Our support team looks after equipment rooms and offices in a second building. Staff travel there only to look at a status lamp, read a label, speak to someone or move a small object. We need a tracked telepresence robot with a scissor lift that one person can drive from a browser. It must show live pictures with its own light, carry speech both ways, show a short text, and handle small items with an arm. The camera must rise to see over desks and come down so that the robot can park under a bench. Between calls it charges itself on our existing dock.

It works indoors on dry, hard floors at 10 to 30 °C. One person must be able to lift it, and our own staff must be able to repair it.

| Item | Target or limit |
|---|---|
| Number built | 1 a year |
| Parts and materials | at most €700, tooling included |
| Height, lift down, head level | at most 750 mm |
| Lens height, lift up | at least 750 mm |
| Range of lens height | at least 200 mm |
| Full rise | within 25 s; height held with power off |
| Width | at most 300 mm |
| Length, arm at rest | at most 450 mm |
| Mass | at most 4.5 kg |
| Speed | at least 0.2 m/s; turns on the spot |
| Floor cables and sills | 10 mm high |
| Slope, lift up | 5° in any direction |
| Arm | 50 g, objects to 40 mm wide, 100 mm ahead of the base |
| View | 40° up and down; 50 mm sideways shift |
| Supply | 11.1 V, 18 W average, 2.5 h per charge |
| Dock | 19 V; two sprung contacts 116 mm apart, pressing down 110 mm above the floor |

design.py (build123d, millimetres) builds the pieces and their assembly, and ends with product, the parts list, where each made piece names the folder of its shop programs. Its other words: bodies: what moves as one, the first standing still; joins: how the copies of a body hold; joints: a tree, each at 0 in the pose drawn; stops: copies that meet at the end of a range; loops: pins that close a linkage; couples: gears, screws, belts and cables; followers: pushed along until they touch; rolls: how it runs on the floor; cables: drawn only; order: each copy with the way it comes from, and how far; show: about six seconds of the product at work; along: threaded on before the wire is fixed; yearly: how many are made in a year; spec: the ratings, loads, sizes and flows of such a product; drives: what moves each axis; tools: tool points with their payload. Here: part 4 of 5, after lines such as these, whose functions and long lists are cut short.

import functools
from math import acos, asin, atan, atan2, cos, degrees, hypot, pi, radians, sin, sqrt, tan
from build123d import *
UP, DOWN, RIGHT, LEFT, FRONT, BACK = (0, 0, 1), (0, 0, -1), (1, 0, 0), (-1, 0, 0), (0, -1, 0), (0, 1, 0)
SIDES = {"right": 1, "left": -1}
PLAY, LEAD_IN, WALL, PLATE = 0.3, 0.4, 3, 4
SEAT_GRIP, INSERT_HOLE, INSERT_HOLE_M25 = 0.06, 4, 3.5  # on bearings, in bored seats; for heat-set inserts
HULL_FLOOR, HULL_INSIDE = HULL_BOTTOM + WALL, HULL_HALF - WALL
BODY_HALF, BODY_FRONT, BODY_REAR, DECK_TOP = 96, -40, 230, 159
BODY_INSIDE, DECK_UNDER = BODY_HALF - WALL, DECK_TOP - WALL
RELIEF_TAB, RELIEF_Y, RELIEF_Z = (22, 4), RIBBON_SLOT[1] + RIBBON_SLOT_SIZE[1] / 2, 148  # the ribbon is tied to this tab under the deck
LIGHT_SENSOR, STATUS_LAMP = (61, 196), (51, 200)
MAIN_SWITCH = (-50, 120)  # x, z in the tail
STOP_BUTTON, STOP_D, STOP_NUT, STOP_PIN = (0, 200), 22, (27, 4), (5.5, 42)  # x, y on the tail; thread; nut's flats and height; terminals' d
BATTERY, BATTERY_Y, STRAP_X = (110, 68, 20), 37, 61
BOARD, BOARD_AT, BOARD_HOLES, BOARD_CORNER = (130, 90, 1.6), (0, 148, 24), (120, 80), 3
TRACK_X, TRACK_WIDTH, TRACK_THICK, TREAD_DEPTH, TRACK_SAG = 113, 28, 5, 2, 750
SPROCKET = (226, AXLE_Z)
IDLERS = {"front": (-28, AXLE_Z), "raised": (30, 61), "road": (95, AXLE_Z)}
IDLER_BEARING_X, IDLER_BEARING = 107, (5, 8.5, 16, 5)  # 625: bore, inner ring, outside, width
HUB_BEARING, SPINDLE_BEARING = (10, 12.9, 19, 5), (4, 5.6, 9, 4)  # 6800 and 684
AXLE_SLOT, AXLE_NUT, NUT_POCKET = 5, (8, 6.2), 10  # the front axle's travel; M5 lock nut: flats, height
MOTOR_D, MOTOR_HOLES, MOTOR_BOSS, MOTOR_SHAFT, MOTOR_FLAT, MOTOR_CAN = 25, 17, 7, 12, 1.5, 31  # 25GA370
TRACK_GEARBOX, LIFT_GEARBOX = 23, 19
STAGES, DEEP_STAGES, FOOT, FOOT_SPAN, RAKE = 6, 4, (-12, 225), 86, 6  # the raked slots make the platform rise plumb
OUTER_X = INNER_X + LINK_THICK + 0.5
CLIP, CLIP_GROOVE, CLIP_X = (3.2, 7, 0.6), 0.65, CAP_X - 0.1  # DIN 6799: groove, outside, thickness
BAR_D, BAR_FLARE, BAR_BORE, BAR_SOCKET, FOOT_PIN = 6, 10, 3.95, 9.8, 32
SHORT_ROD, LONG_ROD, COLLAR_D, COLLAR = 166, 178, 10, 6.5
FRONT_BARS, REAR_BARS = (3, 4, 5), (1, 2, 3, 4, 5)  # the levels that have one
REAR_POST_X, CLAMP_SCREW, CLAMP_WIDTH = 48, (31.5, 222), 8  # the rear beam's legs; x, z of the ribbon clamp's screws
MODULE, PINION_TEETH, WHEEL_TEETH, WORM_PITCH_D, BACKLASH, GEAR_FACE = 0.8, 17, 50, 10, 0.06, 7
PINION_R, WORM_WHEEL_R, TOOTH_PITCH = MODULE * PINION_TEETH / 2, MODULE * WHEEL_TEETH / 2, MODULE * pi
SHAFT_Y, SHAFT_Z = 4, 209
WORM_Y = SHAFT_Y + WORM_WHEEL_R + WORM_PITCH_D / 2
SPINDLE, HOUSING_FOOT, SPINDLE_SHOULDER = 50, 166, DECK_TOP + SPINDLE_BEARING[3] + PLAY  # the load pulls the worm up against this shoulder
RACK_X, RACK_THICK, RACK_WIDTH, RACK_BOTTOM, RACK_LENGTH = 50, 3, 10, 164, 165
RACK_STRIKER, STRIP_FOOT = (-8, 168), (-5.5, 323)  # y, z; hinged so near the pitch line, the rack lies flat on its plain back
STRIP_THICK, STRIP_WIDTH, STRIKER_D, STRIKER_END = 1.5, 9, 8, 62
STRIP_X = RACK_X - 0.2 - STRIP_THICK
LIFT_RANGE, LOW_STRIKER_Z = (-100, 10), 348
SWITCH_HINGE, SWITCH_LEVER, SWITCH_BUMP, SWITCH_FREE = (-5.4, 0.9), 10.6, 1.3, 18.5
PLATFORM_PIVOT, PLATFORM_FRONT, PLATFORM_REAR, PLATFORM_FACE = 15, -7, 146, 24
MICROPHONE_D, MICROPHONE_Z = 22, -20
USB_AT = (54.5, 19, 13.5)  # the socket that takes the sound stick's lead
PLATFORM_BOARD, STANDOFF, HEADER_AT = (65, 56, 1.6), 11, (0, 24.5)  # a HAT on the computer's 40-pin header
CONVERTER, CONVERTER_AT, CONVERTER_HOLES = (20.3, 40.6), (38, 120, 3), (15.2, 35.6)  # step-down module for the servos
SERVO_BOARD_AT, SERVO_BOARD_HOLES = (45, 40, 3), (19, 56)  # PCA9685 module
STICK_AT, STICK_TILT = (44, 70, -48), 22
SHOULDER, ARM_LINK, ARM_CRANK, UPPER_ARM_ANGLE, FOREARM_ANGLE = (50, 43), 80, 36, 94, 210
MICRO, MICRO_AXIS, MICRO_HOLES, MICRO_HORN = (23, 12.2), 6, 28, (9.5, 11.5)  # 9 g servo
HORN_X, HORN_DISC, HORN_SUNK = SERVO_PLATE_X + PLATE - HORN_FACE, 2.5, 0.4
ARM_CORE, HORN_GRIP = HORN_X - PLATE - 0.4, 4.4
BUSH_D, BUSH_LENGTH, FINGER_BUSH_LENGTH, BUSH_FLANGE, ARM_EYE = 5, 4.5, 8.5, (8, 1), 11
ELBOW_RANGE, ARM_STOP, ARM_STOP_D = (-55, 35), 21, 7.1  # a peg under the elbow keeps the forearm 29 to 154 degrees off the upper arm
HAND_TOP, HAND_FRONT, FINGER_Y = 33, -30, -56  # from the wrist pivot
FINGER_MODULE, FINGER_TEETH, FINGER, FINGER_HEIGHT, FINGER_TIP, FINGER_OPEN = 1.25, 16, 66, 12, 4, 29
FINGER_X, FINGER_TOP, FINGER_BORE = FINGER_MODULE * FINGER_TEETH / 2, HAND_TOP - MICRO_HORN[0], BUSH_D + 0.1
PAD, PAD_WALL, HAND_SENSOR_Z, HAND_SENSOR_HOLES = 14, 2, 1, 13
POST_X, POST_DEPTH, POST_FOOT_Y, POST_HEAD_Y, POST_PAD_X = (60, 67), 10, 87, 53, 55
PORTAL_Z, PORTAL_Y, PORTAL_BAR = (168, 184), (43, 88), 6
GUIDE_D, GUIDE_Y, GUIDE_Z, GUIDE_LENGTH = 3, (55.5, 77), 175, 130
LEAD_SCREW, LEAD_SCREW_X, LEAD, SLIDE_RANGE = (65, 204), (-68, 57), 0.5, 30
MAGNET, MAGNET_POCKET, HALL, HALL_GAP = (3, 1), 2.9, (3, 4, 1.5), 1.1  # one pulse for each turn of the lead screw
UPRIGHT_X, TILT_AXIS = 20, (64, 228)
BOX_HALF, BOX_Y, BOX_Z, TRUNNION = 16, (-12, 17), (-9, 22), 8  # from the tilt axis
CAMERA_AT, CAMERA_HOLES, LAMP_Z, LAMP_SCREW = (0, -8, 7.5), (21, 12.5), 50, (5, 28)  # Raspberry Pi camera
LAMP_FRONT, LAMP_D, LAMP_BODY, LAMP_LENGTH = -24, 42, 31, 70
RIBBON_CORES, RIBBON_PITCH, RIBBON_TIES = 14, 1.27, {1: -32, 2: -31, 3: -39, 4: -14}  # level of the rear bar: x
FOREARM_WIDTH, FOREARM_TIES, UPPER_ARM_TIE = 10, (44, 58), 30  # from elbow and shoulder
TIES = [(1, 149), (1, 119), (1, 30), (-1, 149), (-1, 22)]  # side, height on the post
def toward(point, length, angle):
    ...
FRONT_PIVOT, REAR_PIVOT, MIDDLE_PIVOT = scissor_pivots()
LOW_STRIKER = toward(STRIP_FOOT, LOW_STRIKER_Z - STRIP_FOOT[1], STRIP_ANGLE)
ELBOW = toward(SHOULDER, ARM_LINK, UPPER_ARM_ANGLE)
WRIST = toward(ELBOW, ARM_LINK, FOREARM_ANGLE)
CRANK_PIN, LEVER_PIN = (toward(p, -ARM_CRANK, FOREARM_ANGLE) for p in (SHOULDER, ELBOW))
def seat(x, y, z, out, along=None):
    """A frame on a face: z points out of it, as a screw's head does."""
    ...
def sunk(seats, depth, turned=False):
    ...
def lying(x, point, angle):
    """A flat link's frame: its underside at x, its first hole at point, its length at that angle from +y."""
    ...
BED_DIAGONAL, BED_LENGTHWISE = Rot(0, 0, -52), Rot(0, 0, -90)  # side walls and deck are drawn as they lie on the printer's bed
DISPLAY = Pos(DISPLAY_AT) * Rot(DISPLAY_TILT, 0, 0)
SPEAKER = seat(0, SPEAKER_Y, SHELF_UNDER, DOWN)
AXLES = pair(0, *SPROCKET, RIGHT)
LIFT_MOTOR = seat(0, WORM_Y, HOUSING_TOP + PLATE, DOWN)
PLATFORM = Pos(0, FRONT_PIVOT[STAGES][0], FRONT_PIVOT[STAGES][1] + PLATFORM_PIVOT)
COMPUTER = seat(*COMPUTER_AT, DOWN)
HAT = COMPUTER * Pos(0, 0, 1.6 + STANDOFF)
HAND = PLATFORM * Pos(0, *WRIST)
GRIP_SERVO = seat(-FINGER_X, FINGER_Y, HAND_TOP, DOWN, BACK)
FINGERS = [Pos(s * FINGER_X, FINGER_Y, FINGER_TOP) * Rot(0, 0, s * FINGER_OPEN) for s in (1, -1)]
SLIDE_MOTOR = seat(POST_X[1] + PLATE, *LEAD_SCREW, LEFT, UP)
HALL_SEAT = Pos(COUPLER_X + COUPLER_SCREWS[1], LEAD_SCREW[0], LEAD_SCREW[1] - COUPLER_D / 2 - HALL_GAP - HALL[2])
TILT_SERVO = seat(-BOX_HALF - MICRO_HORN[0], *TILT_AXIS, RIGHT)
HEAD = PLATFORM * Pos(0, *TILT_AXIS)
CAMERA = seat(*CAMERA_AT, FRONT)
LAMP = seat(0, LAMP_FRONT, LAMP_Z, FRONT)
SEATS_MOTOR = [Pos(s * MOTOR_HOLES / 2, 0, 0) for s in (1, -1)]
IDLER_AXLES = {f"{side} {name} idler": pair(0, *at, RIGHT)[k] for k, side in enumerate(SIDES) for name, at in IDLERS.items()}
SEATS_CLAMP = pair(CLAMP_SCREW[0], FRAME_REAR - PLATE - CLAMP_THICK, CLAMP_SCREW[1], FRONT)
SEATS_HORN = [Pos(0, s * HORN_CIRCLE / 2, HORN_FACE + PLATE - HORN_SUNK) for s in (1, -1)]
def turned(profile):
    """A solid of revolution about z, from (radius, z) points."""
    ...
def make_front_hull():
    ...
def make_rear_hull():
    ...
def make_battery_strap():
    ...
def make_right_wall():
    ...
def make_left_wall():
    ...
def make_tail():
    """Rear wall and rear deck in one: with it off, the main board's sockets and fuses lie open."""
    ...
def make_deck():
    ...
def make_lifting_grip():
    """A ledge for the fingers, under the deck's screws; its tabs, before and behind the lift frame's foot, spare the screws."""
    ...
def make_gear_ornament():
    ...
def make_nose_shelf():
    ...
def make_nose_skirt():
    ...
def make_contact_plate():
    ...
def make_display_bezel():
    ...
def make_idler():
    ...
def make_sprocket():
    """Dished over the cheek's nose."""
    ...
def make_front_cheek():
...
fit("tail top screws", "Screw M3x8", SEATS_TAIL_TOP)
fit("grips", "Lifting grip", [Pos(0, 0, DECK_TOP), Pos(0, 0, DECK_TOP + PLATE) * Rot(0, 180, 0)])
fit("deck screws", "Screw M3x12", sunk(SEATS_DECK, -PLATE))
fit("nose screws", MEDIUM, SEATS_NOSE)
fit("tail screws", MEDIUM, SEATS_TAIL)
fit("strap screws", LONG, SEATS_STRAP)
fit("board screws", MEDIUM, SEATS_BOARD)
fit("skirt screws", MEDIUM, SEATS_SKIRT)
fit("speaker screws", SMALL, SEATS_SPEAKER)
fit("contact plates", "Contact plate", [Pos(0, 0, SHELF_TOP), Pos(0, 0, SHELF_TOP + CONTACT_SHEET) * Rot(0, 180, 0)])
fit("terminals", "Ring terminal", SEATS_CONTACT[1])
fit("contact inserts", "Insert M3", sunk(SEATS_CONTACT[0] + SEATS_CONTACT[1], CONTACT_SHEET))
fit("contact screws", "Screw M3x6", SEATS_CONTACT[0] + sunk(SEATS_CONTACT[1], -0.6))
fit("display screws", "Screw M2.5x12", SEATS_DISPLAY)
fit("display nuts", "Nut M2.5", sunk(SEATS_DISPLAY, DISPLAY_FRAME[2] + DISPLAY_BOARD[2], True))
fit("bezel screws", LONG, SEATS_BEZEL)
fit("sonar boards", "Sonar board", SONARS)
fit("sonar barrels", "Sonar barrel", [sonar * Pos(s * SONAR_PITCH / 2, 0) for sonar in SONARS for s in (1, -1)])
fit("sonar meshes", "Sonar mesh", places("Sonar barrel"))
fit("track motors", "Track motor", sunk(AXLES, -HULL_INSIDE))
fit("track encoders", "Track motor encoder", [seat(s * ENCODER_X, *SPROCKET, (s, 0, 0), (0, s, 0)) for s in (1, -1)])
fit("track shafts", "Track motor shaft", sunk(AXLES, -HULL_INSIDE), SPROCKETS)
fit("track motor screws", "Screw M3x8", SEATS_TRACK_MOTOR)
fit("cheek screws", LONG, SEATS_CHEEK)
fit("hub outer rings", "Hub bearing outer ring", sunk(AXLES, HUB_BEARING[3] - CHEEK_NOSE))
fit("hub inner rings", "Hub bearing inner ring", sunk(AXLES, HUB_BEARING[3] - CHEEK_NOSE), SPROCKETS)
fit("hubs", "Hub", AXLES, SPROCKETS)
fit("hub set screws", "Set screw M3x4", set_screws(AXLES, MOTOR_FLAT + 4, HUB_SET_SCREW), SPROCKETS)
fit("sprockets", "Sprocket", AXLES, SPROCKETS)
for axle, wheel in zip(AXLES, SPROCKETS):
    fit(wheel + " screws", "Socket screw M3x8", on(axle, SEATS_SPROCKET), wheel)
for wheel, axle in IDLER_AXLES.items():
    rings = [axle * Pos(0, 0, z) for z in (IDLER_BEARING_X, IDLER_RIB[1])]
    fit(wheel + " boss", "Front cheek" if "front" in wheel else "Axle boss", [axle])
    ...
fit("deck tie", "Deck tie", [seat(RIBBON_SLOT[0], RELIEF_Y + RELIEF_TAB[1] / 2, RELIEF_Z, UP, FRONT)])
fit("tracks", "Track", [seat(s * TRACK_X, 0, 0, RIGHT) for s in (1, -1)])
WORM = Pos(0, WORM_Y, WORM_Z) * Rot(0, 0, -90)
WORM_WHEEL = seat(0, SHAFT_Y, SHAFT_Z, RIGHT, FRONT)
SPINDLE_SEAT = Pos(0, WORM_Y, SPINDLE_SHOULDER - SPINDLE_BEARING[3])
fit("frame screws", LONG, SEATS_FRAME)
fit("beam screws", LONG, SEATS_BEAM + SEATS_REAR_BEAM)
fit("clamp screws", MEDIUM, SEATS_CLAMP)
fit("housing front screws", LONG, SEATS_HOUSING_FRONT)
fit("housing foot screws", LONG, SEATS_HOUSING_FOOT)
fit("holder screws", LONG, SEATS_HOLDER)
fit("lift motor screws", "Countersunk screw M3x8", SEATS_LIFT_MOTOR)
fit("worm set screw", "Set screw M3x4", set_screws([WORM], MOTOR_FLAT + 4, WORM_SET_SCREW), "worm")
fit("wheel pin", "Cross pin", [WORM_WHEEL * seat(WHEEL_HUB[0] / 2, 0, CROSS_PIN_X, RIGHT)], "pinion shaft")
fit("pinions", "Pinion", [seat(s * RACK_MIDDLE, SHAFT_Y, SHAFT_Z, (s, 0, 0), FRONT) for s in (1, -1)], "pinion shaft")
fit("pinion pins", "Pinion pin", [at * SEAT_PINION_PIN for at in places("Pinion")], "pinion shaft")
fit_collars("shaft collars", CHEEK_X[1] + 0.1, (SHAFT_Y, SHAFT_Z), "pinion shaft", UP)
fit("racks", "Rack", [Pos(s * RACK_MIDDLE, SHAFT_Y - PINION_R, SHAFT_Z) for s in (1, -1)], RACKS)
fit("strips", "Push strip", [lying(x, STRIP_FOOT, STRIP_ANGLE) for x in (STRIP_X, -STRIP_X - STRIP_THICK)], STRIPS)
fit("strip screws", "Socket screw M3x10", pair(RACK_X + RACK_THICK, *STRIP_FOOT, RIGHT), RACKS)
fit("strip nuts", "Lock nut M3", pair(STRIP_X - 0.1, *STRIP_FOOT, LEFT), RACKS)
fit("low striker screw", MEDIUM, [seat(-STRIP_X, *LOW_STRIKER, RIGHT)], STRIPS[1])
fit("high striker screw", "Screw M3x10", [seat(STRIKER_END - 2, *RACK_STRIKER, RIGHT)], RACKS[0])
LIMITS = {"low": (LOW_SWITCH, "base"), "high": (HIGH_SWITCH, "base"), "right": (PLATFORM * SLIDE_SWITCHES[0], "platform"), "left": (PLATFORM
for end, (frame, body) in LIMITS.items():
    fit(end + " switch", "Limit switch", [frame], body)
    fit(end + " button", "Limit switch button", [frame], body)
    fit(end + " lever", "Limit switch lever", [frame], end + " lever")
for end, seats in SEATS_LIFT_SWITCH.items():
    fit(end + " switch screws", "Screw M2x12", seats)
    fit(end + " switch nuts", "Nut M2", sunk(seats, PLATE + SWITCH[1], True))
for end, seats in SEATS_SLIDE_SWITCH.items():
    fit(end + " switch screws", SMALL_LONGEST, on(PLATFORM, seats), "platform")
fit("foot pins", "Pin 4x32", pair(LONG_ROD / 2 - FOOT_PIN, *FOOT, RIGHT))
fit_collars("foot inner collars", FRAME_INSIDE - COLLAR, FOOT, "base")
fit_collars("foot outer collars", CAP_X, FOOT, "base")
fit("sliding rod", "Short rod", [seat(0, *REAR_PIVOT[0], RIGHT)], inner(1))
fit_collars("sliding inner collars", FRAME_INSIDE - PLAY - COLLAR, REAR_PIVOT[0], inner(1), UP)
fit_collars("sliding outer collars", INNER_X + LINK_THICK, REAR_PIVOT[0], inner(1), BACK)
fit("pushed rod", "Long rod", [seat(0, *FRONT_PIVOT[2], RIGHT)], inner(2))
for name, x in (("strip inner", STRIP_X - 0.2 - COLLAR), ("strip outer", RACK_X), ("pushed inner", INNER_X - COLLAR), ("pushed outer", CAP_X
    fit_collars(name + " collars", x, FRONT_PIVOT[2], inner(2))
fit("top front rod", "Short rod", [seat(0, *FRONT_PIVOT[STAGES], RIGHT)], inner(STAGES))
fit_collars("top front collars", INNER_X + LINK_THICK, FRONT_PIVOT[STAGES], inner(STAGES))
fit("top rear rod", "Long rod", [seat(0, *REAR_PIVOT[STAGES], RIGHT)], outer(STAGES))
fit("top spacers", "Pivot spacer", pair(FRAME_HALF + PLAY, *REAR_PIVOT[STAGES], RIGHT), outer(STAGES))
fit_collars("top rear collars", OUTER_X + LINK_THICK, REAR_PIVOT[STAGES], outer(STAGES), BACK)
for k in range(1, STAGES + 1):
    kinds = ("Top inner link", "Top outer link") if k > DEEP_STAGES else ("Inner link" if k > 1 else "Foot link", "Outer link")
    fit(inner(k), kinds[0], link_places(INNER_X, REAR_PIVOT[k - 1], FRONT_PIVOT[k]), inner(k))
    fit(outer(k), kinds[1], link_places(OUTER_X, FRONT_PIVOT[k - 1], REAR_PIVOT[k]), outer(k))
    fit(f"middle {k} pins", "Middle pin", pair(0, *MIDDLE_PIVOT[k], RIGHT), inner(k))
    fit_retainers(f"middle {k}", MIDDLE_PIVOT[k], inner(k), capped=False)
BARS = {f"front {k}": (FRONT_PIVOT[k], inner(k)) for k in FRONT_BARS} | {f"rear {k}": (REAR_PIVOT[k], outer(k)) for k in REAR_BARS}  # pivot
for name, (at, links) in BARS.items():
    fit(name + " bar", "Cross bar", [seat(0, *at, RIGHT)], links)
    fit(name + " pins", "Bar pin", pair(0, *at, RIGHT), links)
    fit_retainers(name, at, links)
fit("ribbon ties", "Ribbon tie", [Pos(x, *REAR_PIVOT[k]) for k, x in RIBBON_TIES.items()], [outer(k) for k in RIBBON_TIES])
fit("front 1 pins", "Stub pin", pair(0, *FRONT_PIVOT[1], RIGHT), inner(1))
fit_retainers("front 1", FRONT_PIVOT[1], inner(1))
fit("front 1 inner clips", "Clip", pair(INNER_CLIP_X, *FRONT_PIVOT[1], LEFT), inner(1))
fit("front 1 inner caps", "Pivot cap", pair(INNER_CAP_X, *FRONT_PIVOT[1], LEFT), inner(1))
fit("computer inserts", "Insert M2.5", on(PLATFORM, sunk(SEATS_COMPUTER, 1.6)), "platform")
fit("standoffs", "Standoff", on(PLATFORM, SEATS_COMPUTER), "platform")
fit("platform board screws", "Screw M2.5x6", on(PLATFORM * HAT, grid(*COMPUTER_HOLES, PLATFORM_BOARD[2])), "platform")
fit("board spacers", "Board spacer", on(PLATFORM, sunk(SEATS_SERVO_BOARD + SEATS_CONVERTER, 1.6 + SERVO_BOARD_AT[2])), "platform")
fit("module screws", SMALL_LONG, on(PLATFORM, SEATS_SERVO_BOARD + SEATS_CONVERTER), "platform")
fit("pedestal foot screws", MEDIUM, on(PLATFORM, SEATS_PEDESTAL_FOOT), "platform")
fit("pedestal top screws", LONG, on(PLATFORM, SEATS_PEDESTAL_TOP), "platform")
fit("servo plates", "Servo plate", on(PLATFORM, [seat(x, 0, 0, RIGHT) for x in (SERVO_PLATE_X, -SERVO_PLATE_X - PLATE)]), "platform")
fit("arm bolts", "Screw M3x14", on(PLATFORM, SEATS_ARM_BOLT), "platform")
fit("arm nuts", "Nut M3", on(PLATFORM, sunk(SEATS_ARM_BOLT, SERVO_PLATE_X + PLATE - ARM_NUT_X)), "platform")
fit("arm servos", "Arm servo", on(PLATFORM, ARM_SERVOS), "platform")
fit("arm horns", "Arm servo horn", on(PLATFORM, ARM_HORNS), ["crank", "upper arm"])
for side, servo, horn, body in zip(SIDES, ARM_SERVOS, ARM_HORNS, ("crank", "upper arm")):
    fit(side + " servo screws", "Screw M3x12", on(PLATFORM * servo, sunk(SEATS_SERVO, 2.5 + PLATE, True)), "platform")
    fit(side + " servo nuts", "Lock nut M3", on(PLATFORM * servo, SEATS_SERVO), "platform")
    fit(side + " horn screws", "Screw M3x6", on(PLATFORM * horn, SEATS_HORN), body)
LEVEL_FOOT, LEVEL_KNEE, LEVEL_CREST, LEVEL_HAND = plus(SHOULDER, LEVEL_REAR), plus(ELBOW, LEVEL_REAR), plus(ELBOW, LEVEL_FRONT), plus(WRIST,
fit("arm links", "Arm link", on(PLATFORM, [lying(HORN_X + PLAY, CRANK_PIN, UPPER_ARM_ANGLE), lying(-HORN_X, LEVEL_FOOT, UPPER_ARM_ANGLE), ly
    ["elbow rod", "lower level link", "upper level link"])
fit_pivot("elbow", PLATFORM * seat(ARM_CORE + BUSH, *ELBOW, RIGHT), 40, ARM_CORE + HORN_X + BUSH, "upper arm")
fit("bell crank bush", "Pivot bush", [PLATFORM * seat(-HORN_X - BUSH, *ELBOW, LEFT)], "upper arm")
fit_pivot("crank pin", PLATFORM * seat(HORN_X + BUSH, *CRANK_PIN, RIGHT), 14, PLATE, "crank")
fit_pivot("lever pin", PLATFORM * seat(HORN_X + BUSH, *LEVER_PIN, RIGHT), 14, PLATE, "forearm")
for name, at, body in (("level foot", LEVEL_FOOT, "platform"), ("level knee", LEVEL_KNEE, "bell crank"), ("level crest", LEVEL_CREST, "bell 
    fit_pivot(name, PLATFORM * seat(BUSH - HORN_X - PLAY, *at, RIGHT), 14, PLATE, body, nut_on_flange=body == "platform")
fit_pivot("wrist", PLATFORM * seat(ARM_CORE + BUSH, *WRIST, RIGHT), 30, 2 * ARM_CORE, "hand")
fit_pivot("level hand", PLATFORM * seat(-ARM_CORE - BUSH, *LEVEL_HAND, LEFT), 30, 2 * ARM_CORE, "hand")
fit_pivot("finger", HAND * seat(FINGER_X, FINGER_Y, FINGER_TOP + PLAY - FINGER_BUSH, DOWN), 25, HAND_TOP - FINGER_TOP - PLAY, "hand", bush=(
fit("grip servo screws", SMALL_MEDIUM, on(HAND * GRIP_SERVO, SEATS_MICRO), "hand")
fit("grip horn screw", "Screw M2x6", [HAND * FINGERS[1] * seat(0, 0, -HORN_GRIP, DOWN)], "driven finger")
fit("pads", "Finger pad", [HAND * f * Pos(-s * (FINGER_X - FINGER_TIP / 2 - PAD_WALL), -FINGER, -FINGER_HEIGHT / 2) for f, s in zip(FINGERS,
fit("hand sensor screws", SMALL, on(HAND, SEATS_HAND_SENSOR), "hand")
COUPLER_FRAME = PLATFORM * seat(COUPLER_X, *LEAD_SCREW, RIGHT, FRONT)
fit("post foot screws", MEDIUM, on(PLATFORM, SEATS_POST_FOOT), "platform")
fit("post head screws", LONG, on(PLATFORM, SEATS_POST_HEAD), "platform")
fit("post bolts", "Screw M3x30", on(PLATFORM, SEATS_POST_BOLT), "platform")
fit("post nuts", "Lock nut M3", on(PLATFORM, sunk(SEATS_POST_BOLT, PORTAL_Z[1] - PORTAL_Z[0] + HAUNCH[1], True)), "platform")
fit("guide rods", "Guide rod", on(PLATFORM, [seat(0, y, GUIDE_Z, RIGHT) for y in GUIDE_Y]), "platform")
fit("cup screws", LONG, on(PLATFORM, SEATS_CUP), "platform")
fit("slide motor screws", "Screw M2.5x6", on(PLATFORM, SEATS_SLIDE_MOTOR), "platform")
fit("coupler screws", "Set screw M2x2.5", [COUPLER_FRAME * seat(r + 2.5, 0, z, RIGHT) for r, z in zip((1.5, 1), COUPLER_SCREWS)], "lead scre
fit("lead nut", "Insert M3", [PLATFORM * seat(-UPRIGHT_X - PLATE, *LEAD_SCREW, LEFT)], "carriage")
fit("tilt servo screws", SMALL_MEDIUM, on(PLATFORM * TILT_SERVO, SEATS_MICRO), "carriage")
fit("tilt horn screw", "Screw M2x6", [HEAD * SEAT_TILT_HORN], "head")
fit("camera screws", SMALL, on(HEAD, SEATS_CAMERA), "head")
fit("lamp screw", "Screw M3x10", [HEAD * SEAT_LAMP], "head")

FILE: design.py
POST_LEAN = degrees(atan2(POST_FOOT_Y - POST_HEAD_Y, PORTAL_Z[0]))
fit("ties", "Cable tie", [PLATFORM * Pos(s * sum(POST_X) / 2, post_y(z), z) * Rot(POST_LEAN, 0, 90 - 90 * s) for s, z in TIES], "platform")


def round_link(x, start, length, angle):
    """A tie's frame on a link of the arm: z along the link, x toward its upper or front edge."""
    turn = -90 if angle > 180 else 90
    return PLATFORM * seat(x, *toward(start, length, angle), (0, *toward((0, 0), 1, angle)), (0, *toward((0, 0), 1, angle + turn)))


fit("forearm ties", "Forearm tie", [round_link(HORN_X - PLATE / 2, ELBOW, at, FOREARM_ANGLE) for at in FOREARM_TIES], "forearm")
fit("upper arm tie", "Upper arm tie", [round_link((ARM_CORE - HORN_X) / 2, SHOULDER, UPPER_ARM_TIE, UPPER_ARM_ANGLE)], "upper arm")

if __name__ == "__main__":
    def each(piece, shape):
        return [at * shape for at in places(piece)]

    assembly = Compound(children=[
        Location() * make_front_hull(),  # Front hull-1
        Location() * make_rear_hull(),  # Rear hull-1
        BED_DIAGONAL.inverse() * make_right_wall(),  # Right wall-1
        BED_DIAGONAL.inverse() * make_left_wall(),  # Left wall-1
        Location() * make_tail(),  # Tail-1
        BED_LENGTHWISE.inverse() * make_deck(),  # Deck-1
        *each("Lifting grip", make_lifting_grip()),  # Lifting grip
        seat(BODY_HALF, 0, 0, RIGHT) * make_gear_ornament(),  # Gear ornament-1
        Location() * make_nose_shelf(),  # Nose shelf-1
        Location() * make_nose_skirt(),  # Nose skirt-1
        *each("Contact plate", make_contact_plate()),  # Contact plate
        *each("Ring terminal", make_ring_terminal()),  # Ring terminal
        *each("Sonar board", make_sonar_board()),  # Sonar board
        *each("Sonar barrel", make_sonar_barrel()),  # Sonar barrel
        *each("Sonar mesh", make_sonar_mesh()),  # Sonar mesh
        SPEAKER * make_speaker(),  # Speaker-1
        DISPLAY * make_display_bezel(),  # Display bezel-1
        DISPLAY * make_display_board(),  # Display board-1
        DISPLAY * make_display_frame(),  # Display frame-1
        DISPLAY * make_display_glass(),  # Display glass-1
        DISPLAY * make_display_backlight(),  # Display backlight-1
        Pos(*LIGHT_SENSOR, DECK_TOP) * make_light_sensor(),  # Light sensor-1
        Pos(*STATUS_LAMP, DECK_UNDER - 1) * make_status_lamp(),  # Status lamp-1
        seat(MAIN_SWITCH[0], BODY_REAR, MAIN_SWITCH[1], BACK) * make_rocker_switch(),  # Main switch-1
        Pos(*STOP_BUTTON, DECK_TOP) * make_stop_button(),  # Stop button-1
        Pos(*STOP_BUTTON, DECK_UNDER - STOP_NUT[1]) * nut(STOP_D, *STOP_NUT),  # Stop button nut-1
        Pos(0, BATTERY_Y, HULL_FLOOR) * make_battery(),  # Battery-1
        Pos(0, BATTERY_Y, HULL_FLOOR + BATTERY[2]) * make_battery_strap(),  # Battery strap-1
        Pos(BOARD_AT) * make_main_board(),  # Main board-1
        *each("Track motor", make_gear_motor(TRACK_GEARBOX)),  # Track motor
        *each("Track motor encoder", make_motor_encoder()),  # Track motor encoder
        *each("Track motor shaft", make_motor_shaft()),  # Track motor shaft
        AXLES[0] * make_right_rear_cheek(),  # Right rear cheek-1
        AXLES[1] * make_left_rear_cheek(),  # Left rear cheek-1
        *each("Hub bearing outer ring", outer_ring(HUB_BEARING)),  # Hub bearing outer ring
        *each("Hub bearing inner ring", inner_ring(HUB_BEARING)),  # Hub bearing inner ring
        *each("Hub", make_hub()),  # Hub
        *each("Sprocket", make_sprocket()),  # Sprocket
        *each("Front cheek", make_front_cheek()),  # Front cheek
        *each("Axle boss", make_axle_boss()),  # Axle boss
        *each("Axle spacer", make_axle_spacer()),  # Axle spacer
        *each("Idler", make_idler()),  # Idler
        *each("Idler bearing outer ring", outer_ring(IDLER_BEARING)),  # Idler bearing outer ring
        *each("Idler bearing inner ring", inner_ring(IDLER_BEARING)),  # Idler bearing inner ring
        *each("Track", make_track()),  # Track
        Location() * make_right_frame_side(),  # Right frame side-1
        Location() * make_left_frame_side(),  # Left frame side-1
        Location() * make_front_beam(),  # Front beam-1
        Location() * make_rear_beam(),  # Rear beam-1
        Pos(-CLAMP_SCREW[0], 0, 0) * SEATS_CLAMP[0] * make_ribbon_clamp(),  # Ribbon clamp-1
        Location() * make_gear_housing(),  # Gear housing-1
        Location() * make_motor_holder(),  # Motor holder-1
        LIFT_MOTOR * make_gear_motor(LIFT_GEARBOX),  # Lift motor-1
        LIFT_MOTOR * Pos(0, 0, -LIFT_GEARBOX - MOTOR_CAN) * Rot(0, 0, -90) * make_motor_encoder(),  # Lift motor encoder-1
        LIFT_MOTOR * Rot(0, 0, 90) * make_motor_shaft(),  # Lift motor shaft-1
        WORM * make_worm(),  # Worm-1
        Pos(0, WORM_Y, DECK_TOP + 0.5) * dowel(SPINDLE),  # Worm spindle-1
        SPINDLE_SEAT * outer_ring(SPINDLE_BEARING),  # Spindle bearing outer ring-1
        SPINDLE_SEAT * inner_ring(SPINDLE_BEARING),  # Spindle bearing inner ring-1
        WORM_WHEEL * make_worm_wheel(),  # Worm wheel-1
        WORM_WHEEL * make_pinion_shaft(),  # Pinion shaft-1
        *each("Cross pin", spring_pin(WHEEL_HUB[0])),  # Cross pin
        *each("Pinion pin", spring_pin(COLLAR_D)),  # Pinion pin
        *each("Pinion", make_pinion()),  # Pinion
        *each("Rack", make_rack()),  # Rack
        *each("Push strip", make_push_strip()),  # Push strip
        seat(-STRIP_X - STRIP_THICK, *LOW_STRIKER, LEFT) * make_strip_striker(),  # Strip striker-1
        seat(RACK_X + RACK_THICK, *RACK_STRIKER, RIGHT) * make_rack_striker(),  # Rack striker-1
        *each("Limit switch", make_limit_switch()),  # Limit switch
        *each("Limit switch button", make_switch_button()),  # Limit switch button
        *each("Limit switch lever", make_switch_lever()),  # Limit switch lever
        *each("Inner link", make_inner_link()),  # Inner link
        *each("Outer link", make_outer_link()),  # Outer link
        *each("Foot link", make_foot_link()),  # Foot link
        *each("Top inner link", make_top_inner_link()),  # Top inner link
        *each("Top outer link", make_top_outer_link()),  # Top outer link
        *each("Middle pin", make_middle_pin()),  # Middle pin
        *each("Bar pin", make_bar_pin()),  # Bar pin
        *each("Stub pin", make_stub_pin()),  # Stub pin
        *each("Clip", make_clip()),  # Clip
        *each("Cross bar", make_cross_bar()),  # Cross bar
        *each("Pivot cap", make_pivot_cap()),  # Pivot cap
        *each("Pivot spacer", make_pivot_spacer()),  # Pivot spacer
        *each("Short rod", make_short_rod()),  # Short rod
        *each("Long rod", make_long_rod()),  # Long rod
        *each("Collar", make_collar()),  # Collar
        PLATFORM * make_platform(),  # Platform-1
        PLATFORM * COMPUTER * make_computer(),  # Computer-1
        PLATFORM * COMPUTER * Pos(USB_AT) * make_usb_plug(),  # USB plug-1
        *each("Standoff", make_standoff()),  # Standoff
        PLATFORM * HAT * make_platform_board(),  # Platform board-1
        PLATFORM * Pos(CONVERTER_AT) * make_converter(),  # Servo converter-1
        PLATFORM * Pos(SERVO_BOARD_AT) * make_servo_board(),  # Servo board-1
        *each("Board spacer", make_board_spacer()),  # Board spacer
        PLATFORM * Pos(STICK_AT) * Rot(0, -STICK_TILT, 0) * make_sound_stick(),  # Sound stick-1
        PLATFORM * seat(0, PLATFORM_FRONT, MICROPHONE_Z, FRONT) * make_microphone(),  # Microphone-1
        PLATFORM * make_arm_pedestal(),  # Arm pedestal-1
        PLATFORM * make_arm_base(),  # Arm base-1
        *each("Servo plate", make_servo_plate()),  # Servo plate
        *each("Arm servo", make_servo()),  # Arm servo
        *each("Arm servo horn", make_servo_horn()),  # Arm servo horn
        PLATFORM * lying(-HORN_X, SHOULDER, UPPER_ARM_ANGLE) * make_upper_arm(),  # Upper arm-1
        PLATFORM * lying(HORN_X - PLATE, SHOULDER, FOREARM_ANGLE - 180) * make_crank(),  # Crank-1
        PLATFORM * lying(HORN_X - PLATE, ELBOW, FOREARM_ANGLE) * make_forearm(),  # Forearm-1
        PLATFORM * lying(-HORN_X - PLAY - PLATE, ELBOW, 0) * make_bell_crank(),  # Bell crank-1
        *each("Arm link", make_arm_link()),  # Arm link
        *each("Pivot bush", make_pivot_bush()),  # Pivot bush
        *each("Finger bush", make_finger_bush()),  # Finger bush
        HAND * make_wrist(),  # Wrist-1
        HAND * GRIP_SERVO * make_micro_servo(),  # Grip servo-1
        HAND * GRIP_SERVO * make_micro_horn(),  # Grip servo horn-1
        HAND * FINGERS[0] * make_idle_finger(),  # Idle finger-1
        HAND * FINGERS[1] * make_driven_finger(),  # Driven finger-1
        *each("Finger pad", make_finger_pad()),  # Finger pad
        HAND * seat(0, HAND_FRONT, HAND_SENSOR_Z, FRONT) * make_hand_sensor(),  # Hand sensor-1
        PLATFORM * make_right_post(),  # Right post-1
        PLATFORM * make_left_post(),  # Left post-1
        PLATFORM * make_portal_beam(),  # Portal beam-1
        *each("Guide rod", make_guide_rod()),  # Guide rod
        PLATFORM * make_motor_cup(),  # Motor cup-1
        PLATFORM * SLIDE_MOTOR * make_slide_motor(),  # Slide motor-1
        PLATFORM * SLIDE_MOTOR * Pos(0, 0, -3) * turned([(0, 0), (1, 0), (1, 15), (0, 15)]),  # Slide motor shaft-1
        COUPLER_FRAME * make_coupler(),  # Coupler-1
        COUPLER_FRAME * SEAT_MAGNET * Pos(0, 0, -PLAY - MAGNET[1]) * turned([(0, 0), (MAGNET[0] / 2, 0), (MAGNET[0] / 2, MAGNET[1]), (0, MAGNET[1])]),  # Magnet-1
        PLATFORM * HALL_SEAT * make_hall_sensor(),  # Hall sensor-1
        PLATFORM * seat(LEAD_SCREW_X[1], *LEAD_SCREW, RIGHT) * threaded_rod(3, LEAD_SCREW_X[1] - LEAD_SCREW_X[0]),  # Lead screw-1
        PLATFORM * make_carriage(),  # Carriage-1
        PLATFORM * TILT_SERVO * make_micro_servo(),  # Tilt servo-1
        PLATFORM * TILT_SERVO * make_micro_horn(),  # Tilt servo horn-1
        HEAD * make_camera_box(),  # Camera box-1
        HEAD * CAMERA * make_camera(),  # Camera-1
        HEAD * LAMP * make_lamp(),  # Lamp-1
        HEAD * LAMP * make_lamp_reflector(),  # Lamp reflector-1
        HEAD * LAMP * make_lamp_glass(),  # Lamp glass-1
        *each("Cable tie", make_cable_tie(POST_X[1] - POST_X[0], POST_DEPTH * cos(radians(POST_LEAN)))),  # Cable tie
        *each("Forearm tie", make_cable_tie(FOREARM_WIDTH, PLATE)),  # Forearm tie
        *each("Upper arm tie", make_cable_tie(ARM_EYE, HORN_X + ARM_CORE)),  # Upper arm tie
        *each("Deck tie", make_cable_tie(*RELIEF_TAB[::-1])),  # Deck tie
        *each("Ribbon tie", make_ribbon_tie()),  # Ribbon tie
        *each("Insert M3", ring(3, 4, -4, 0)),  # Insert M3
        *each("Insert M2.5", ring(2.5, INSERT_HOLE_M25, -4, 0)),  # Insert M2.5
        *each("Pin 4x32", dowel(FOOT_PIN)),  # Pin 4x32
        *each(SMALL, screw("TAPPING", 2, 6)),  # Tapping screw 2x6
        *each(SMALL_MEDIUM, screw("TAPPING", 2, 8)),  # Tapping screw 2x8
        *each(SMALL_LONG, screw("TAPPING", 2, 10)),  # Tapping screw 2x10
        *each(SMALL_LONGEST, screw("TAPPING", 2, 12)),  # Tapping screw 2x12
        *each(MEDIUM, screw("TAPPING", 2.9, 9.5)),  # Tapping screw 2.9x9.5
        *each(LONG, screw("TAPPING", 2.9, 13)),  # Tapping screw 2.9x13
        *each("Screw M2x6", screw("ISO7045", 2, 6)),  # Screw M2x6
        *each("Screw M2x12", screw("ISO7045", 2, 12)),  # Screw M2x12
        *each("Screw M2.5x6", screw("ISO7045", 2.5, 6)),  # Screw M2.5x6
        *each("Screw M2.5x12", screw("ISO7045", 2.5, 12)),  # Screw M2.5x12
        *each("Screw M3x6", screw("ISO7045", 3, 6)),  # Screw M3x6
        *each("Screw M3x8", screw("ISO7045", 3, 8)),  # Screw M3x8
        *each("Screw M3x10", screw("ISO7045", 3, 10)),  # Screw M3x10
        *each("Screw M3x12", screw("ISO7045", 3, 12)),  # Screw M3x12
        *each("Screw M3x14", screw("ISO7045", 3, 14)),  # Screw M3x14
        *each("Screw M3x25", screw("ISO7045", 3, 25)),  # Screw M3x25
        *each("Screw M3x30", screw("ISO7045", 3, 30)),  # Screw M3x30
        *each("Countersunk screw M3x8", screw("ISO10642", 3, 8)),  # Countersunk screw M3x8
        *each("Socket screw M3x8", screw("ISO4762", 3, 8)),  # Socket screw M3x8
        *each("Socket screw M3x10", screw("ISO4762", 3, 10)),  # Socket screw M3x10
        *each("Socket screw M3x40", screw("ISO4762", 3, 40)),  # Socket screw M3x40
        *each("Socket screw M5x50", screw("ISO4762", 5, 50)),  # Socket screw M5x50
        *each("Set screw M2x2.5", screw("ISO4026", 2, 2.5)),  # Set screw M2x2.5
        *each("Set screw M3x3", screw("ISO4026", 3, 3)),  # Set screw M3x3
        *each("Set screw M3x4", screw("ISO4026", 3, 4)),  # Set screw M3x4
        *each("Nut M2", nut(2, 4, 1.6)),  # Nut M2
        *each("Nut M2.5", nut(2.5, 5, 2)),  # Nut M2.5
        *each("Nut M3", nut(3, 5.5, 2.4)),  # Nut M3
        *each("Lock nut M3", nut(3, 5.5, 2.4, 1.6)),  # Lock nut M3
        *each("Lock nut M5", nut(5, AXLE_NUT[0], AXLE_NUT[1] - 1.5, 1.5)),  # Lock nut M5
        *each("Washer M5", ring(5.3, 10, 0, 1)),  # Washer M5
    ])


# ---------------------------------------------------------------- pieces and what they are made of


def made(name, material, finish):
    return {name: {"folder": name.lower().replace(" ", "_"), "material": material, "finish": finish}}


def bought(what, finish, material, grams, **more):
    return {"bought": what, "finish": finish, "material": material, "grams": grams, **more}


def tapped(seats, d, pitch, start, depth):
    return [{"male": False, "d": d, "pitch": pitch, "from": list(a.position), "to": list(b.position)} for a, b in zip(sunk(seats, start), sunk(seats, depth))]


WHITE, BLACK = "#f2f4f7 plastic", "black plastic"
WHITE_PRINTS = [
    "Front hull", "Rear hull", "Right wall", "Left wall", "Tail", "Deck", "Nose shelf", "Nose skirt", "Display bezel", "Battery strap", "Right rear cheek",
    "Left rear cheek", "Front cheek", "Axle boss", "Right frame side", "Left frame side", "Front beam", "Rear beam", "Gear housing", "Motor holder", "Inner link",
    "Outer link", "Foot link", "Cross bar", "Pivot cap", "Pivot spacer", "Platform", "Board spacer", "Arm pedestal", "Right post", "Left post", "Portal beam",
    "Motor cup", "Carriage", "Camera box", "Top inner link", "Top outer link", "Ribbon clamp", "Lifting grip",
]
ARM_PRINTS = ["Arm base", "Servo plate", "Upper arm", "Crank", "Forearm", "Bell crank", "Arm link", "Wrist", "Idle finger", "Driven finger"]
TRACK_MOTOR = "gear motor 25 x 54, 12 V 1:75, 100 rpm, with Hall encoder; 1.1 N m and 1.8 A at stall"
LIFT_GEAR_MOTOR = "gear motor 25GA370 12 V 1:10, 600 rpm, with Hall encoder; 0.09 N m and 1.2 A at stall"
ARM_SERVO, GRIP, TILT = "servo MG996R 5 V with round horn", "micro servo MG92B 5 V, metal gears, with horn", "micro servo MG90S 5 V with horn"
FLAT_MOTOR, SONAR, LCD = "DC motor RF-500TB 12 V", "ultrasonic range sensor HC-SR04 5 V", "LCD module 1602 5 V with I2C adapter"
TORCH, MICROSWITCH = "head lamp 5 V 2 W, white LED with driver and dimming input", "microswitch D2F-L3, simulated roller lever, changeover, 2 A at 30 V"
STOP_SWITCH = "latching stop button 22 mm, turn to release, with ring nut; one opening contact, 10 A at 12 V DC"
MICRO_THREAD = tapped([Pos(0, 0, MICRO_HORN[1])], 2, 0.4, 0, 5)

pieces = {}
for names, material, finish in [
    (WHITE_PRINTS, "PETG", WHITE), (ARM_PRINTS, "PETG", "#f6f5ef plastic"),
    (["Sprocket", "Idler", "Strip striker", "Rack striker"], "PETG", BLACK), (["Gear ornament"], "PETG", "#3a3d42 plastic"),
    (["Hub", "Axle spacer", "Pinion", "Collar", "Pivot bush", "Finger bush"], "brass C360", "brass"), (["Worm"], "free-cutting steel 11SMnPb30", "blackened steel"),
    (["Worm wheel"], "acetal (POM)", BLACK), (["Coupler"], "acetal (POM)", WHITE), (["Rack"], "mild steel S235", "steel"),
    (["Short rod", "Long rod", "Pinion shaft", "Guide rod", "Middle pin", "Bar pin", "Stub pin"], "free-cutting steel 11SMnPb30", "steel"),
    (["Contact plate", "Push strip"], "stainless steel 304", "stainless steel"), (["Main board"], "FR4", "green plastic"), (["Platform board"], "FR4", BLACK),
]:
    for name in names:
        pieces |= made(name, material, finish)

for kind, standard in {"Tapping screw": "TAPPING", "Screw": "ISO7045", "Countersunk screw": "ISO10642", "Socket screw": "ISO4762", "Set screw": "ISO4026",
                       "Nut": "ISO4032", "Lock nut": "ISO10511", "Washer": "ISO7089", "Pin": "ISO2338"}.items():
    pieces |= {piece: {"bought": f"{standard} {piece.split()[-1]}"} for piece, _, _ in SETS.values() if piece.rpartition(" ")[0] == kind}
for name, number in (("Idler", 625), ("Hub", 6800), ("Spindle", 684)):
    pieces |= {f"{name} bearing {which} ring": {"bought": f"BEARING {number}"} for which in ("inner", "outer")}
pieces |= {
    "Insert M3": {"bought": "INSERT M3x4"},
    "Insert M2.5": {"bought": "INSERT M2.5x4"},
    "Clip": {"bought": f"DIN6799 {CLIP[0]}"},
    "Magnet": {"bought": f"MAGNET {MAGNET[0]}x{MAGNET[1]}"},
    "Standoff": bought("hexagon standoff M2.5 x 11, male and female", "brass", "brass", 1.9,
                       threads=[{"male": True, "d": 2.5, "pitch": 0.45, "from": [0, 0, 0], "to": [0, 0, -6]}, *tapped([Pos(0, 0, STANDOFF)], 2.5, 0.45, 0, 6)]),
    "Pinion pin": bought("spring pin ISO 8752 1.5 x 10", "blackened steel", "steel", 0.1),
    "Cross pin": bought("spring pin ISO 8752 1.5 x 12", "blackened steel", "steel", 0.1),
    "Worm spindle": {"bought": f"ISO2338 4x{SPINDLE}"},
    "Lead screw": {"bought": f"ROD M3x{LEAD_SCREW_X[1] - LEAD_SCREW_X[0]}", "finish": "blackened steel"},
    "Main switch": {"bought": "SWITCH rocker"},
    "Stop button": bought(STOP_SWITCH, "#c0281e plastic", "PC", 40, threads=[{"male": True, "d": STOP_D, "pitch": 1.5, "from": [0, 0, 0], "to": [0, 0, -13]}]),
    "Stop button nut": bought(STOP_SWITCH, BLACK, "PA6", 4, threads=tapped([Pos(0, 0, STOP_NUT[1])], STOP_D, 1.5, 0, STOP_NUT[1])),
    "Status lamp": {"bought": "LED 5", "finish": "#5a1414 plastic"},
    "Track": bought("rubber track, 28 wide, toothed belt with centre lugs", "black rubber", "rubber", 115),
    "Track motor": bought(TRACK_MOTOR, "zinc steel", "steel", 92, threads=tapped(SEATS_MOTOR, 3, 0.5, 0, 6)),
    "Track motor encoder": bought(TRACK_MOTOR, BLACK, "ABS", 6),
    "Track motor shaft": bought(TRACK_MOTOR, "stainless steel", "steel", 2),
    "Lift motor": bought(LIFT_GEAR_MOTOR, "zinc steel", "steel", 84, threads=tapped(SEATS_MOTOR, 3, 0.5, 0, 6)),
    "Lift motor encoder": bought(LIFT_GEAR_MOTOR, BLACK, "ABS", 6),
    "Lift motor shaft": bought(LIFT_GEAR_MOTOR, "stainless steel", "steel", 2),
    "Slide motor": bought(FLAT_MOTOR, "zinc steel", "steel", 44, threads=tapped(SEATS_MOTOR, 2.5, 0.45, 0, 3)),
    "Slide motor shaft": bought(FLAT_MOTOR, "stainless steel", "steel", 0.4),
    "Arm servo": bought(ARM_SERVO, BLACK, "ABS", 52),
    "Arm servo horn": bought(ARM_SERVO, "#202020 paint", "aluminium", 3, threads=tapped(sunk(SEATS_HORN, PLATE - HORN_SUNK), 3, 0.5, 0, HORN_DISC)),
    "Grip servo": bought(GRIP, "#1446d8 plastic", "PC", 13.3),
    "Grip servo horn": bought(GRIP, WHITE, "PA6", 0.5, threads=MICRO_THREAD),
    "Tilt servo": bought(TILT, BLACK, "PC", 13),
    "Tilt servo horn": bought(TILT, BLACK, "PA6", 0.5, threads=MICRO_THREAD),
    "Limit switch": bought(MICROSWITCH, BLACK, "PBT-GF30", 0.5),
    "Limit switch button": bought(MICROSWITCH, "#c0281e plastic", "acetal (POM)", 0.003),
    "Limit switch lever": bought(MICROSWITCH, "stainless steel", "steel", 0.1),
    "Hall sensor": bought("Hall switch DRV5023 in TO-92, 3.3 V", BLACK, "PBT-GF30", 0.1),
    "Servo converter": bought("step-down regulator module D24V90F5, 5 V 9 A", "green plastic", "FR4", 5),
    "USB plug": bought("USB-A lead, right-angled plug", BLACK, "PVC", 5),
    "Battery": bought("lithium-ion pack 3S2P 11.1 V 5 Ah with 10 A protection board and thermistor", "#2a5caa plastic", "PVC", 300),
    "Sonar board": bought(SONAR, "#1d4f9c plastic", "FR4", 4),
    "Sonar barrel": bought(SONAR, "aluminium", "aluminium", 2),
    "Sonar mesh": bought(SONAR, BLACK, "steel", 0.2),
    "Speaker": bought("loudspeaker 50 mm 8 ohm 1 W", "blackened steel", "steel", 32),
    "Ring terminal": bought("crimp ring terminal M3", "brass", "brass", 0.6),
    "Display board": bought(LCD, "green plastic", "FR4", 16),
    "Display frame": bought(LCD, "black paint", "steel", 12),
    "Display glass": bought(LCD, "#1c52e8 plastic", "acrylic", 6),
    "Display backlight": bought(LCD, "white plastic", "acrylic", 1),
    "Light sensor": bought("photoresistor GL5528", "#40302a plastic", "ceramic", 0.3),
    "Computer": bought("single-board computer Raspberry Pi 3 B, 5 V 4 W", "#1c4a2c plastic", "FR4", 45),
    "Servo board": bought("servo driver module PCA9685, 5 V", "#1a35b0 plastic", "FR4", 9),
    "Sound stick": bought("USB sound adapter 5 V", "#5a6478 plastic", "ABS", 6),
    "Microphone": bought("electret microphone with foam windscreen", BLACK, "ABS", 3),
    "Hand sensor": bought("infrared proximity sensor module 3.3 V", "#9c2a1c plastic", "FR4", 1),
    "Finger pad": bought("rubber end cap for 12 x 4 flat bar", "black rubber", "rubber", 1.4),
    "Camera": bought("Raspberry Pi camera module V2", BLACK, "FR4", 3),
    "Lamp": bought(TORCH, "black paint", "aluminium", 58, threads=tapped([seat(BOX_HALF - 2 - PLATE, LAMP_SCREW[1] - LAMP_Z, LAMP_FRONT - LAMP_SCREW[0], RIGHT)], 3, 0.5, 0, 9)),
    "Lamp reflector": bought(TORCH, "chrome", "aluminium", 6),
    "Lamp glass": bought(TORCH, "clear", "PC", 2),
    "Cable tie": bought("cable tie 2.5 x 100", BLACK, "PA6", 0.2),
    "Forearm tie": bought("cable tie 2.5 x 60", BLACK, "PA6", 0.15),
    "Upper arm tie": bought("cable tie 2.5 x 120", BLACK, "PA6", 0.25),
    "Deck tie": bought("cable tie 2.5 x 100", BLACK, "PA6", 0.2),
    "Ribbon tie": bought("cable tie 2.5 x 140", BLACK, "PA6", 0.3),
}

# ---------------------------------------------------------------- bodies, joins and joints

bodies = {
    "base": [], "worm": ["Worm-1", "Worm spindle-1", "Spindle bearing inner ring-1", "Lift motor shaft-1"], "pinion shaft": ["Pinion shaft-1", "Worm wheel-1"],
    "right rack": ["Rack striker-1"], "left strip": ["Strip striker-1"],
    "platform": ["Platform-1", "Computer-1", "Servo board-1", "Sound stick-1", "Microphone-1", "Arm pedestal-1", "Arm base-1", "Right post-1", "Left post-1",
                 "Portal beam-1", "Motor cup-1", "Slide motor-1", "Platform board-1", "Servo converter-1", "USB plug-1", "Hall sensor-1"],
    "upper arm": ["Upper arm-1"], "crank": ["Crank-1"], "forearm": ["Forearm-1"], "bell crank": ["Bell crank-1"], "hand": ["Wrist-1", "Grip servo-1", "Hand sensor-1"],
    "driven finger": ["Driven finger-1", "Grip servo horn-1"], "idle finger": ["Idle finger-1"], "lead screw": ["Lead screw-1", "Coupler-1", "Magnet-1", "Slide motor shaft-1"],
    "carriage": ["Carriage-1", "Tilt servo-1"], "head": ["Camera box-1", "Tilt servo horn-1", "Camera-1", "Lamp-1", "Lamp reflector-1", "Lamp glass-1"],
}
for name, (_, _, owners) in SETS.items():
    for copy, owner in zip(copies(name), owners):
        bodies.setdefault(owner, []).append(copy)


def joined(these, those, how):
    """Copy to copy; a single copy in those takes all of these."""
    these, those = (copies(x) if x in SETS else [x] for x in (these, those))
    return [[a, b, how] for a, b in zip(these, those * len(these))]


# Set screws and the motors' screws go in with thread locker. The scissors' pins and rods are pressed into one link each and shut in by clips or collars.
# The spindle is tight in its bearing by its tolerance (m6), and the USB plug by its socket's springs, neither of which is drawn
joins = [
    ["Gear ornament-1", "Right wall-1", "glue"], ["Light sensor-1", "Tail-1", "glue"], ["Status lamp-1", "Tail-1", "glue"], ["Main switch-1", "Tail-1", "snap"],
    ["Sound stick-1", "Platform-1", "glue"], ["Microphone-1", "Platform-1", "glue"], ["Worm spindle-1", "Worm-1", "press"],
    ["Spindle bearing inner ring-1", "Worm spindle-1", "press"], ["Spindle bearing outer ring-1", "Gear housing-1", "press"],
    *joined("sonar barrels", "Nose skirt-1", "glue"), *joined("guide rods", "Portal beam-1", "glue"),
    *joined("hub inner rings", "hubs", "press"), ["Finger pad-1", "Idle finger-1", "press"], ["Finger pad-2", "Driven finger-1", "press"],
    *joined(inner(1), "sliding rod", "press"), *joined(inner(2), "pushed rod", "press"), *joined(inner(STAGES), "top front rod", "press"),
    *joined(outer(STAGES), "top rear rod", "press"), *joined("front 1 pins", inner(1), "press"),
    *joined("front 1 inner clips", "front 1 pins", "snap"), *joined("front 1 inner caps", "front 1 pins", "press"),
    ["Magnet-1", "Coupler-1", "press"], ["Hall sensor-1", "Portal beam-1", "glue"], ["USB plug-1", "Computer-1", "press"],
    *joined("pinion pins", "Pinion shaft-1", "press"), *joined("pinion pins", "pinions", "press"),
    *[[tie, "Right post-1" if s > 0 else "Left post-1", "tie"] for tie, (s, _) in zip(copies("ties"), TIES)],
    *joined("wheel pin", "Pinion shaft-1", "press"), *joined("wheel pin", "Worm wheel-1", "press"), *joined("deck tie", "Deck-1", "tie"),
    *joined("forearm ties", "Forearm-1", "tie"), *joined("upper arm tie", "Upper arm-1", "tie"),
    *[[tie, *copies(f"rear {k} bar"), "tie"] for tie, k in zip(copies("ribbon ties"), RIBBON_TIES)],
]
inserts = joined("lead nut", "Carriage-1", "press") + joined("contact inserts", "Nose shelf-1", "press")
inserts += joined("tab inserts", "Deck-1", "press") + joined("computer inserts", "Platform-1", "press")
inserts += [[insert, f"{side} wall-1", "press"] for k, side in enumerate(("Right", "Left")) for insert in copies("deck inserts")[k::2]]
joins += inserts
for k, side in enumerate(("Right", "Left")):
    joins += [[copies("hub outer rings")[k], f"{side} rear cheek-1", "press"], [copies("foot pins")[k], f"{side} frame side-1", "press"]]
for wheel in IDLER_AXLES:
    joins += joined(wheel + " outer rings", wheel, "press")
for k in range(1, STAGES + 1):
    joins += joined(f"middle {k} pins", inner(k), "press") + joined(f"middle {k} clips", f"middle {k} pins", "snap")
for name, (_, links) in BARS.items():
    joins += joined(name + " pins", links, "press") + joined(name + " pins", name + " bar", "press")
for name in (*BARS, "front 1"):
    joins += joined(name + " clips", name + " pins", "snap") + joined(name + " caps", name + " pins", "press")


def point(frame, x, y, z):
    return [round(v, 4) for v in (frame * Pos(x, y, z)).position]


def hinge(name, fixed, moves, at, axis=RIGHT, span=None):
    return {"name": name, "type": "hinge", "on": fixed, "moves": moves, "at": list(at), "axis": list(axis), **({"range": list(span)} if span else {})}


def slide(name, fixed, moves, at, axis, span):
    return {**hinge(name, fixed, moves, at, axis, span), "type": "slide"}


def pin(a, b, at):
    return {"between": [a, b], "at": list(at), "axis": list(RIGHT)}


def in_slot(a, b, at):
    return {**pin(a, b, (0, *at)), "type": "slot", "along": [0, *toward((0, 0), 1, -RAKE)]}


def way(frame):
    return [round(v, 6) for v in Plane(frame).z_dir]


arm_point = lambda x, at: point(PLATFORM, x, *at)
joints = [
    *[hinge(f"{side} track", "base", f"{side} sprocket", (s * TRACK_X, *SPROCKET)) for side, s in SIDES.items()],
    *[hinge(wheel, "base", wheel, point(axle, 0, 0, TRACK_X)) for wheel, axle in IDLER_AXLES.items()],
    slide("lift", "base", "right rack", (RACK_MIDDLE, RACK_STRIKER[0], SHAFT_Z), UP, LIFT_RANGE),  # the platform rises 248 for these 110
    slide("left rack", "base", "left rack", (-RACK_MIDDLE, RACK_STRIKER[0], SHAFT_Z), UP, LIFT_RANGE),
    hinge("pinion shaft", "base", "pinion shaft", (0, SHAFT_Y, SHAFT_Z)),
    hinge("worm", "base", "worm", (0, WORM_Y, SHAFT_Z), UP),
    *[hinge(f"{side} strip", f"{side} rack", f"{side} strip", (s * RACK_X, *STRIP_FOOT)) for side, s in SIDES.items()],
]
loops = [in_slot("base", inner(1), REAR_PIVOT[0]), in_slot("platform", outer(STAGES), REAR_PIVOT[STAGES]),
         *[pin(f"{side} strip", inner(2), (s * RACK_X, *FRONT_PIVOT[2])) for side, s in SIDES.items()]]
for k in range(1, STAGES + 1):
    joints += [hinge(outer(k), inner(k - 1) if k > 1 else "base", outer(k), (OUTER_X, *FRONT_PIVOT[k - 1])), hinge(inner(k), outer(k), inner(k), (OUTER_X, *MIDDLE_PIVOT[k]))]
loops += [pin(outer(k), inner(k + 1), (OUTER_X, *REAR_PIVOT[k])) for k in REAR_BARS]
joints += [
    hinge("platform", inner(STAGES), "platform", (0, *FRONT_PIVOT[STAGES])),
    hinge("shoulder", "platform", "upper arm", arm_point(-HORN_X, SHOULDER), span=(-20, 70)),
    hinge("elbow", "platform", "crank", arm_point(HORN_X, SHOULDER), span=ELBOW_RANGE),  # the crank sets the forearm's slope; the upper arm's peg keeps the linkage off its dead centres
    hinge("forearm", "upper arm", "forearm", arm_point(HORN_X, ELBOW)),
    hinge("elbow rod", "crank", "elbow rod", arm_point(HORN_X, CRANK_PIN)),
    hinge("bell crank", "upper arm", "bell crank", arm_point(-HORN_X, ELBOW)),
    hinge("lower level link", "platform", "lower level link", arm_point(-HORN_X, LEVEL_FOOT)),
    hinge("upper level link", "bell crank", "upper level link", arm_point(-HORN_X, LEVEL_CREST)),
    hinge("wrist", "forearm", "hand", arm_point(HORN_X, WRIST)),
    hinge("gripper", "hand", "driven finger", point(HAND, -FINGER_X, FINGER_Y, FINGER_TOP), UP, (-5, FINGER_OPEN)),
    hinge("idle finger", "hand", "idle finger", point(HAND, FINGER_X, FINGER_Y, FINGER_TOP), UP),
    slide("head slide", "platform", "carriage", arm_point(0, (GUIDE_Y[0], GUIDE_Z)), RIGHT, (-SLIDE_RANGE, SLIDE_RANGE)),
    hinge("lead screw", "platform", "lead screw", arm_point(0, LEAD_SCREW)),
    hinge("head tilt", "carriage", "head", arm_point(0, TILT_AXIS), span=(-45, 45)),
    *[hinge(end + " lever", body, end + " lever", point(frame, SWITCH_HINGE[0], 0, SWITCH_HINGE[1]), [round(v, 6) for v in Plane(frame).y_dir], (0, SWITCH_FREE - 2))
      for end, (frame, body) in LIMITS.items()],
]
loops += [pin("elbow rod", "forearm", arm_point(HORN_X, LEVER_PIN)), pin("lower level link", "bell crank", arm_point(-HORN_X, LEVEL_KNEE)),
          pin("upper level link", "hand", arm_point(-HORN_X, LEVEL_HAND))]
stops = [
    {"joint": "lift", "at": LIFT_RANGE[0], "between": [copies("strip screws")[0], "Front beam-1"]},
    {"joint": "lift", "at": LIFT_RANGE[1], "between": ["Rack striker-1", "Front beam-1"]},
    *[{"joint": "head slide", "at": s * SLIDE_RANGE, "between": ["Carriage-1", "Portal beam-1"]} for s in (1, -1)],
    {"joint": "forearm", "at": ELBOW_RANGE[1], "between": ["Forearm-1", "Upper arm-1"]},
]
followers = [{"joint": end + " lever", "between": [*copies(end + " lever"), striker_copy], "toward": -1}
             for end, striker_copy in zip(LIMITS, ("Strip striker-1", "Rack striker-1", "Carriage-1", "Carriage-1"))]
couples = [
    {"follows": "pinion shaft", "drive": "lift", "ratio": -degrees(1 / PINION_R), "between": ["Pinion-1", "Rack-1"]},
    {"follows": "left rack", "drive": "pinion shaft", "ratio": -radians(PINION_R), "between": ["Rack-2", "Pinion-2"]},
    {"follows": "worm", "drive": "pinion shaft", "ratio": -WHEEL_TEETH, "between": ["Worm-1", "Worm wheel-1"]},
    {"follows": "idle finger", "drive": "gripper", "ratio": -1, "between": ["Idle finger-1", "Driven finger-1"]},
    {"follows": "lead screw", "drive": "head slide", "ratio": -360 / LEAD, "between": ["Lead screw-1", *copies("lead nut")]},
    # the lugs drive the track, and the idlers roll in it
    *[{"follows": f"{side} {name} idler", "drive": f"{side} track", "between": [*copies(f"{side} {name} idler"), f"Sprocket-{k + 1}"], "belt": f"Track-{k + 1}"}
      for k, side in enumerate(SIDES) for name in IDLERS],
]
drives = [
    *[{"joint": f"{side} track", "by": [f"Track motor-{k + 1}", f"Track motor shaft-{k + 1}"], "rated": 0.39, "peak": 1.0, "speed": 500}
      for k, side in enumerate(SIDES)],  # at 11.1 V; spinning on tiles takes about 0.35
    {"joint": "lift", "by": ["Lift motor-1", "Lift motor shaft-1"], "rated": 48, "peak": 90, "speed": 6.5},  # 0.022 N m (0.041 at the bridge's 0.58 A limit) x 50 x 0.3 on the pinions' radius; the worm locks itself
    {"joint": "shoulder", "by": ["Arm servo-2", "Arm servo horn-2"], "rated": 0.3, "peak": 0.92, "speed": 300},
    {"joint": "elbow", "by": ["Arm servo-1", "Arm servo horn-1"], "rated": 0.3, "peak": 0.92, "speed": 300},
    {"joint": "gripper", "by": ["Grip servo-1", "Grip servo horn-1"], "rated": 0.1, "peak": 0.3, "speed": 450},
    {"joint": "head slide", "by": ["Slide motor-1", "Slide motor shaft-1"], "rated": 3, "peak": 15, "speed": 35},  # 1.2 mN m on an M3 thread at 20%
    {"joint": "head tilt", "by": ["Tilt servo-1", "Tilt servo horn-1"], "rated": 0.06, "peak": 0.17, "speed": 500},
]

# ---------------------------------------------------------------- order of assembly


def put(names, direction=None, travel=60, **more):
    names = [c for name in ([names] if isinstance(names, str) else names) for c in (copies(name) if name in SETS else [name])]
    return [{"put": names, **({"from": list(direction), "travel": travel} if direction else {}), **more}]


def drive_in(*names, travel=16):
    """Each copy of these sets comes along its own axis."""
    steps = []
    for name in names:
        ways = {}
        for copy, at in zip(copies(name), SETS[name][1]):
            ways.setdefault(tuple(way(at)), []).append(copy)
        steps += [step for direction, some in ways.items() for step in put(some, direction, travel)]
    return steps


def group(name, *steps):
    return [{"group": name, "steps": [step for some in steps for step in some]}]


def from_sides(name, travel=30):
    return [step for copy, s in zip(copies(name), (1, -1)) for step in put(copy, (s, 0, 0), travel)]


def collars_on(name, travel=40):
    return drive_in(name, travel=travel) + drive_in(name + " screws")


def pivot_in(name, travel=16):
    return drive_in(name + " bush") + drive_in(name + " screw", travel=travel) + drive_in(name + " nut")


def switch_on(end, direction):
    return put([end + " switch", end + " button", end + " lever"], direction, 12) + drive_in(end + " switch screws")


def bar_with_pins(name):
    return group(name, put(name + " bar"), from_sides(name + " pins")) + put("@" + name, BACK if "rear" in name else FRONT, 20)


def inner_links_on(stage):
    """Each takes its middle pin from the inside, and goes onto its two cross members."""
    steps = []
    for link, middle, s in zip(copies(inner(stage)), copies(f"middle {stage} pins"), (1, -1)):
        steps += group(link + " pinned", put(link), put(middle, (-s, 0, 0), 18)) + put(f"@{link} pinned", (s, 0, 0), 30)
    return steps


def secure(*names):
    return [step for name in names for step in put(name + " clips", FRONT, 8) + (drive_in(name + " caps", travel=6) if name + " caps" in SETS else [])]


order = put("Rear hull-1") + put("Front hull-1", FRONT) + drive_in("hull screws")
for k, (side, s) in enumerate(SIDES.items()):
    out, n, cheek = (s, 0, 0), k + 1, f"{side.title()} rear cheek-1"
    order += put([f"Track motor-{n}", f"Track motor encoder-{n}", f"Track motor shaft-{n}"], path=[[-18 * s, 0, 0], [0, -18, 14], [0, 0, 60]])
    order += put(copies("track motor screws")[2 * k: 2 * n], out, 12)
    # The hub stands on its flange, and a sleeve on the inner ring presses the bearing home.
    order += group(f"{side} hub", put(f"Hub-{n}"), put([f"Hub bearing outer ring-{n}", f"Hub bearing inner ring-{n}"], (-s, 0, 0), 40))
    # A slotted shim under the hub's flange pushes the outer ring into the cheek, and is then drawn out sideways.
    order += group(f"{side} cheek", put(cheek), put(f"@{side} hub", out, 40)) + put(f"@{side} cheek", out, 20)
order += drive_in("cheek screws") + drive_in("hub set screws", travel=30) + drive_in("sprockets", *[w + " screws" for w in SPROCKETS], travel=35)
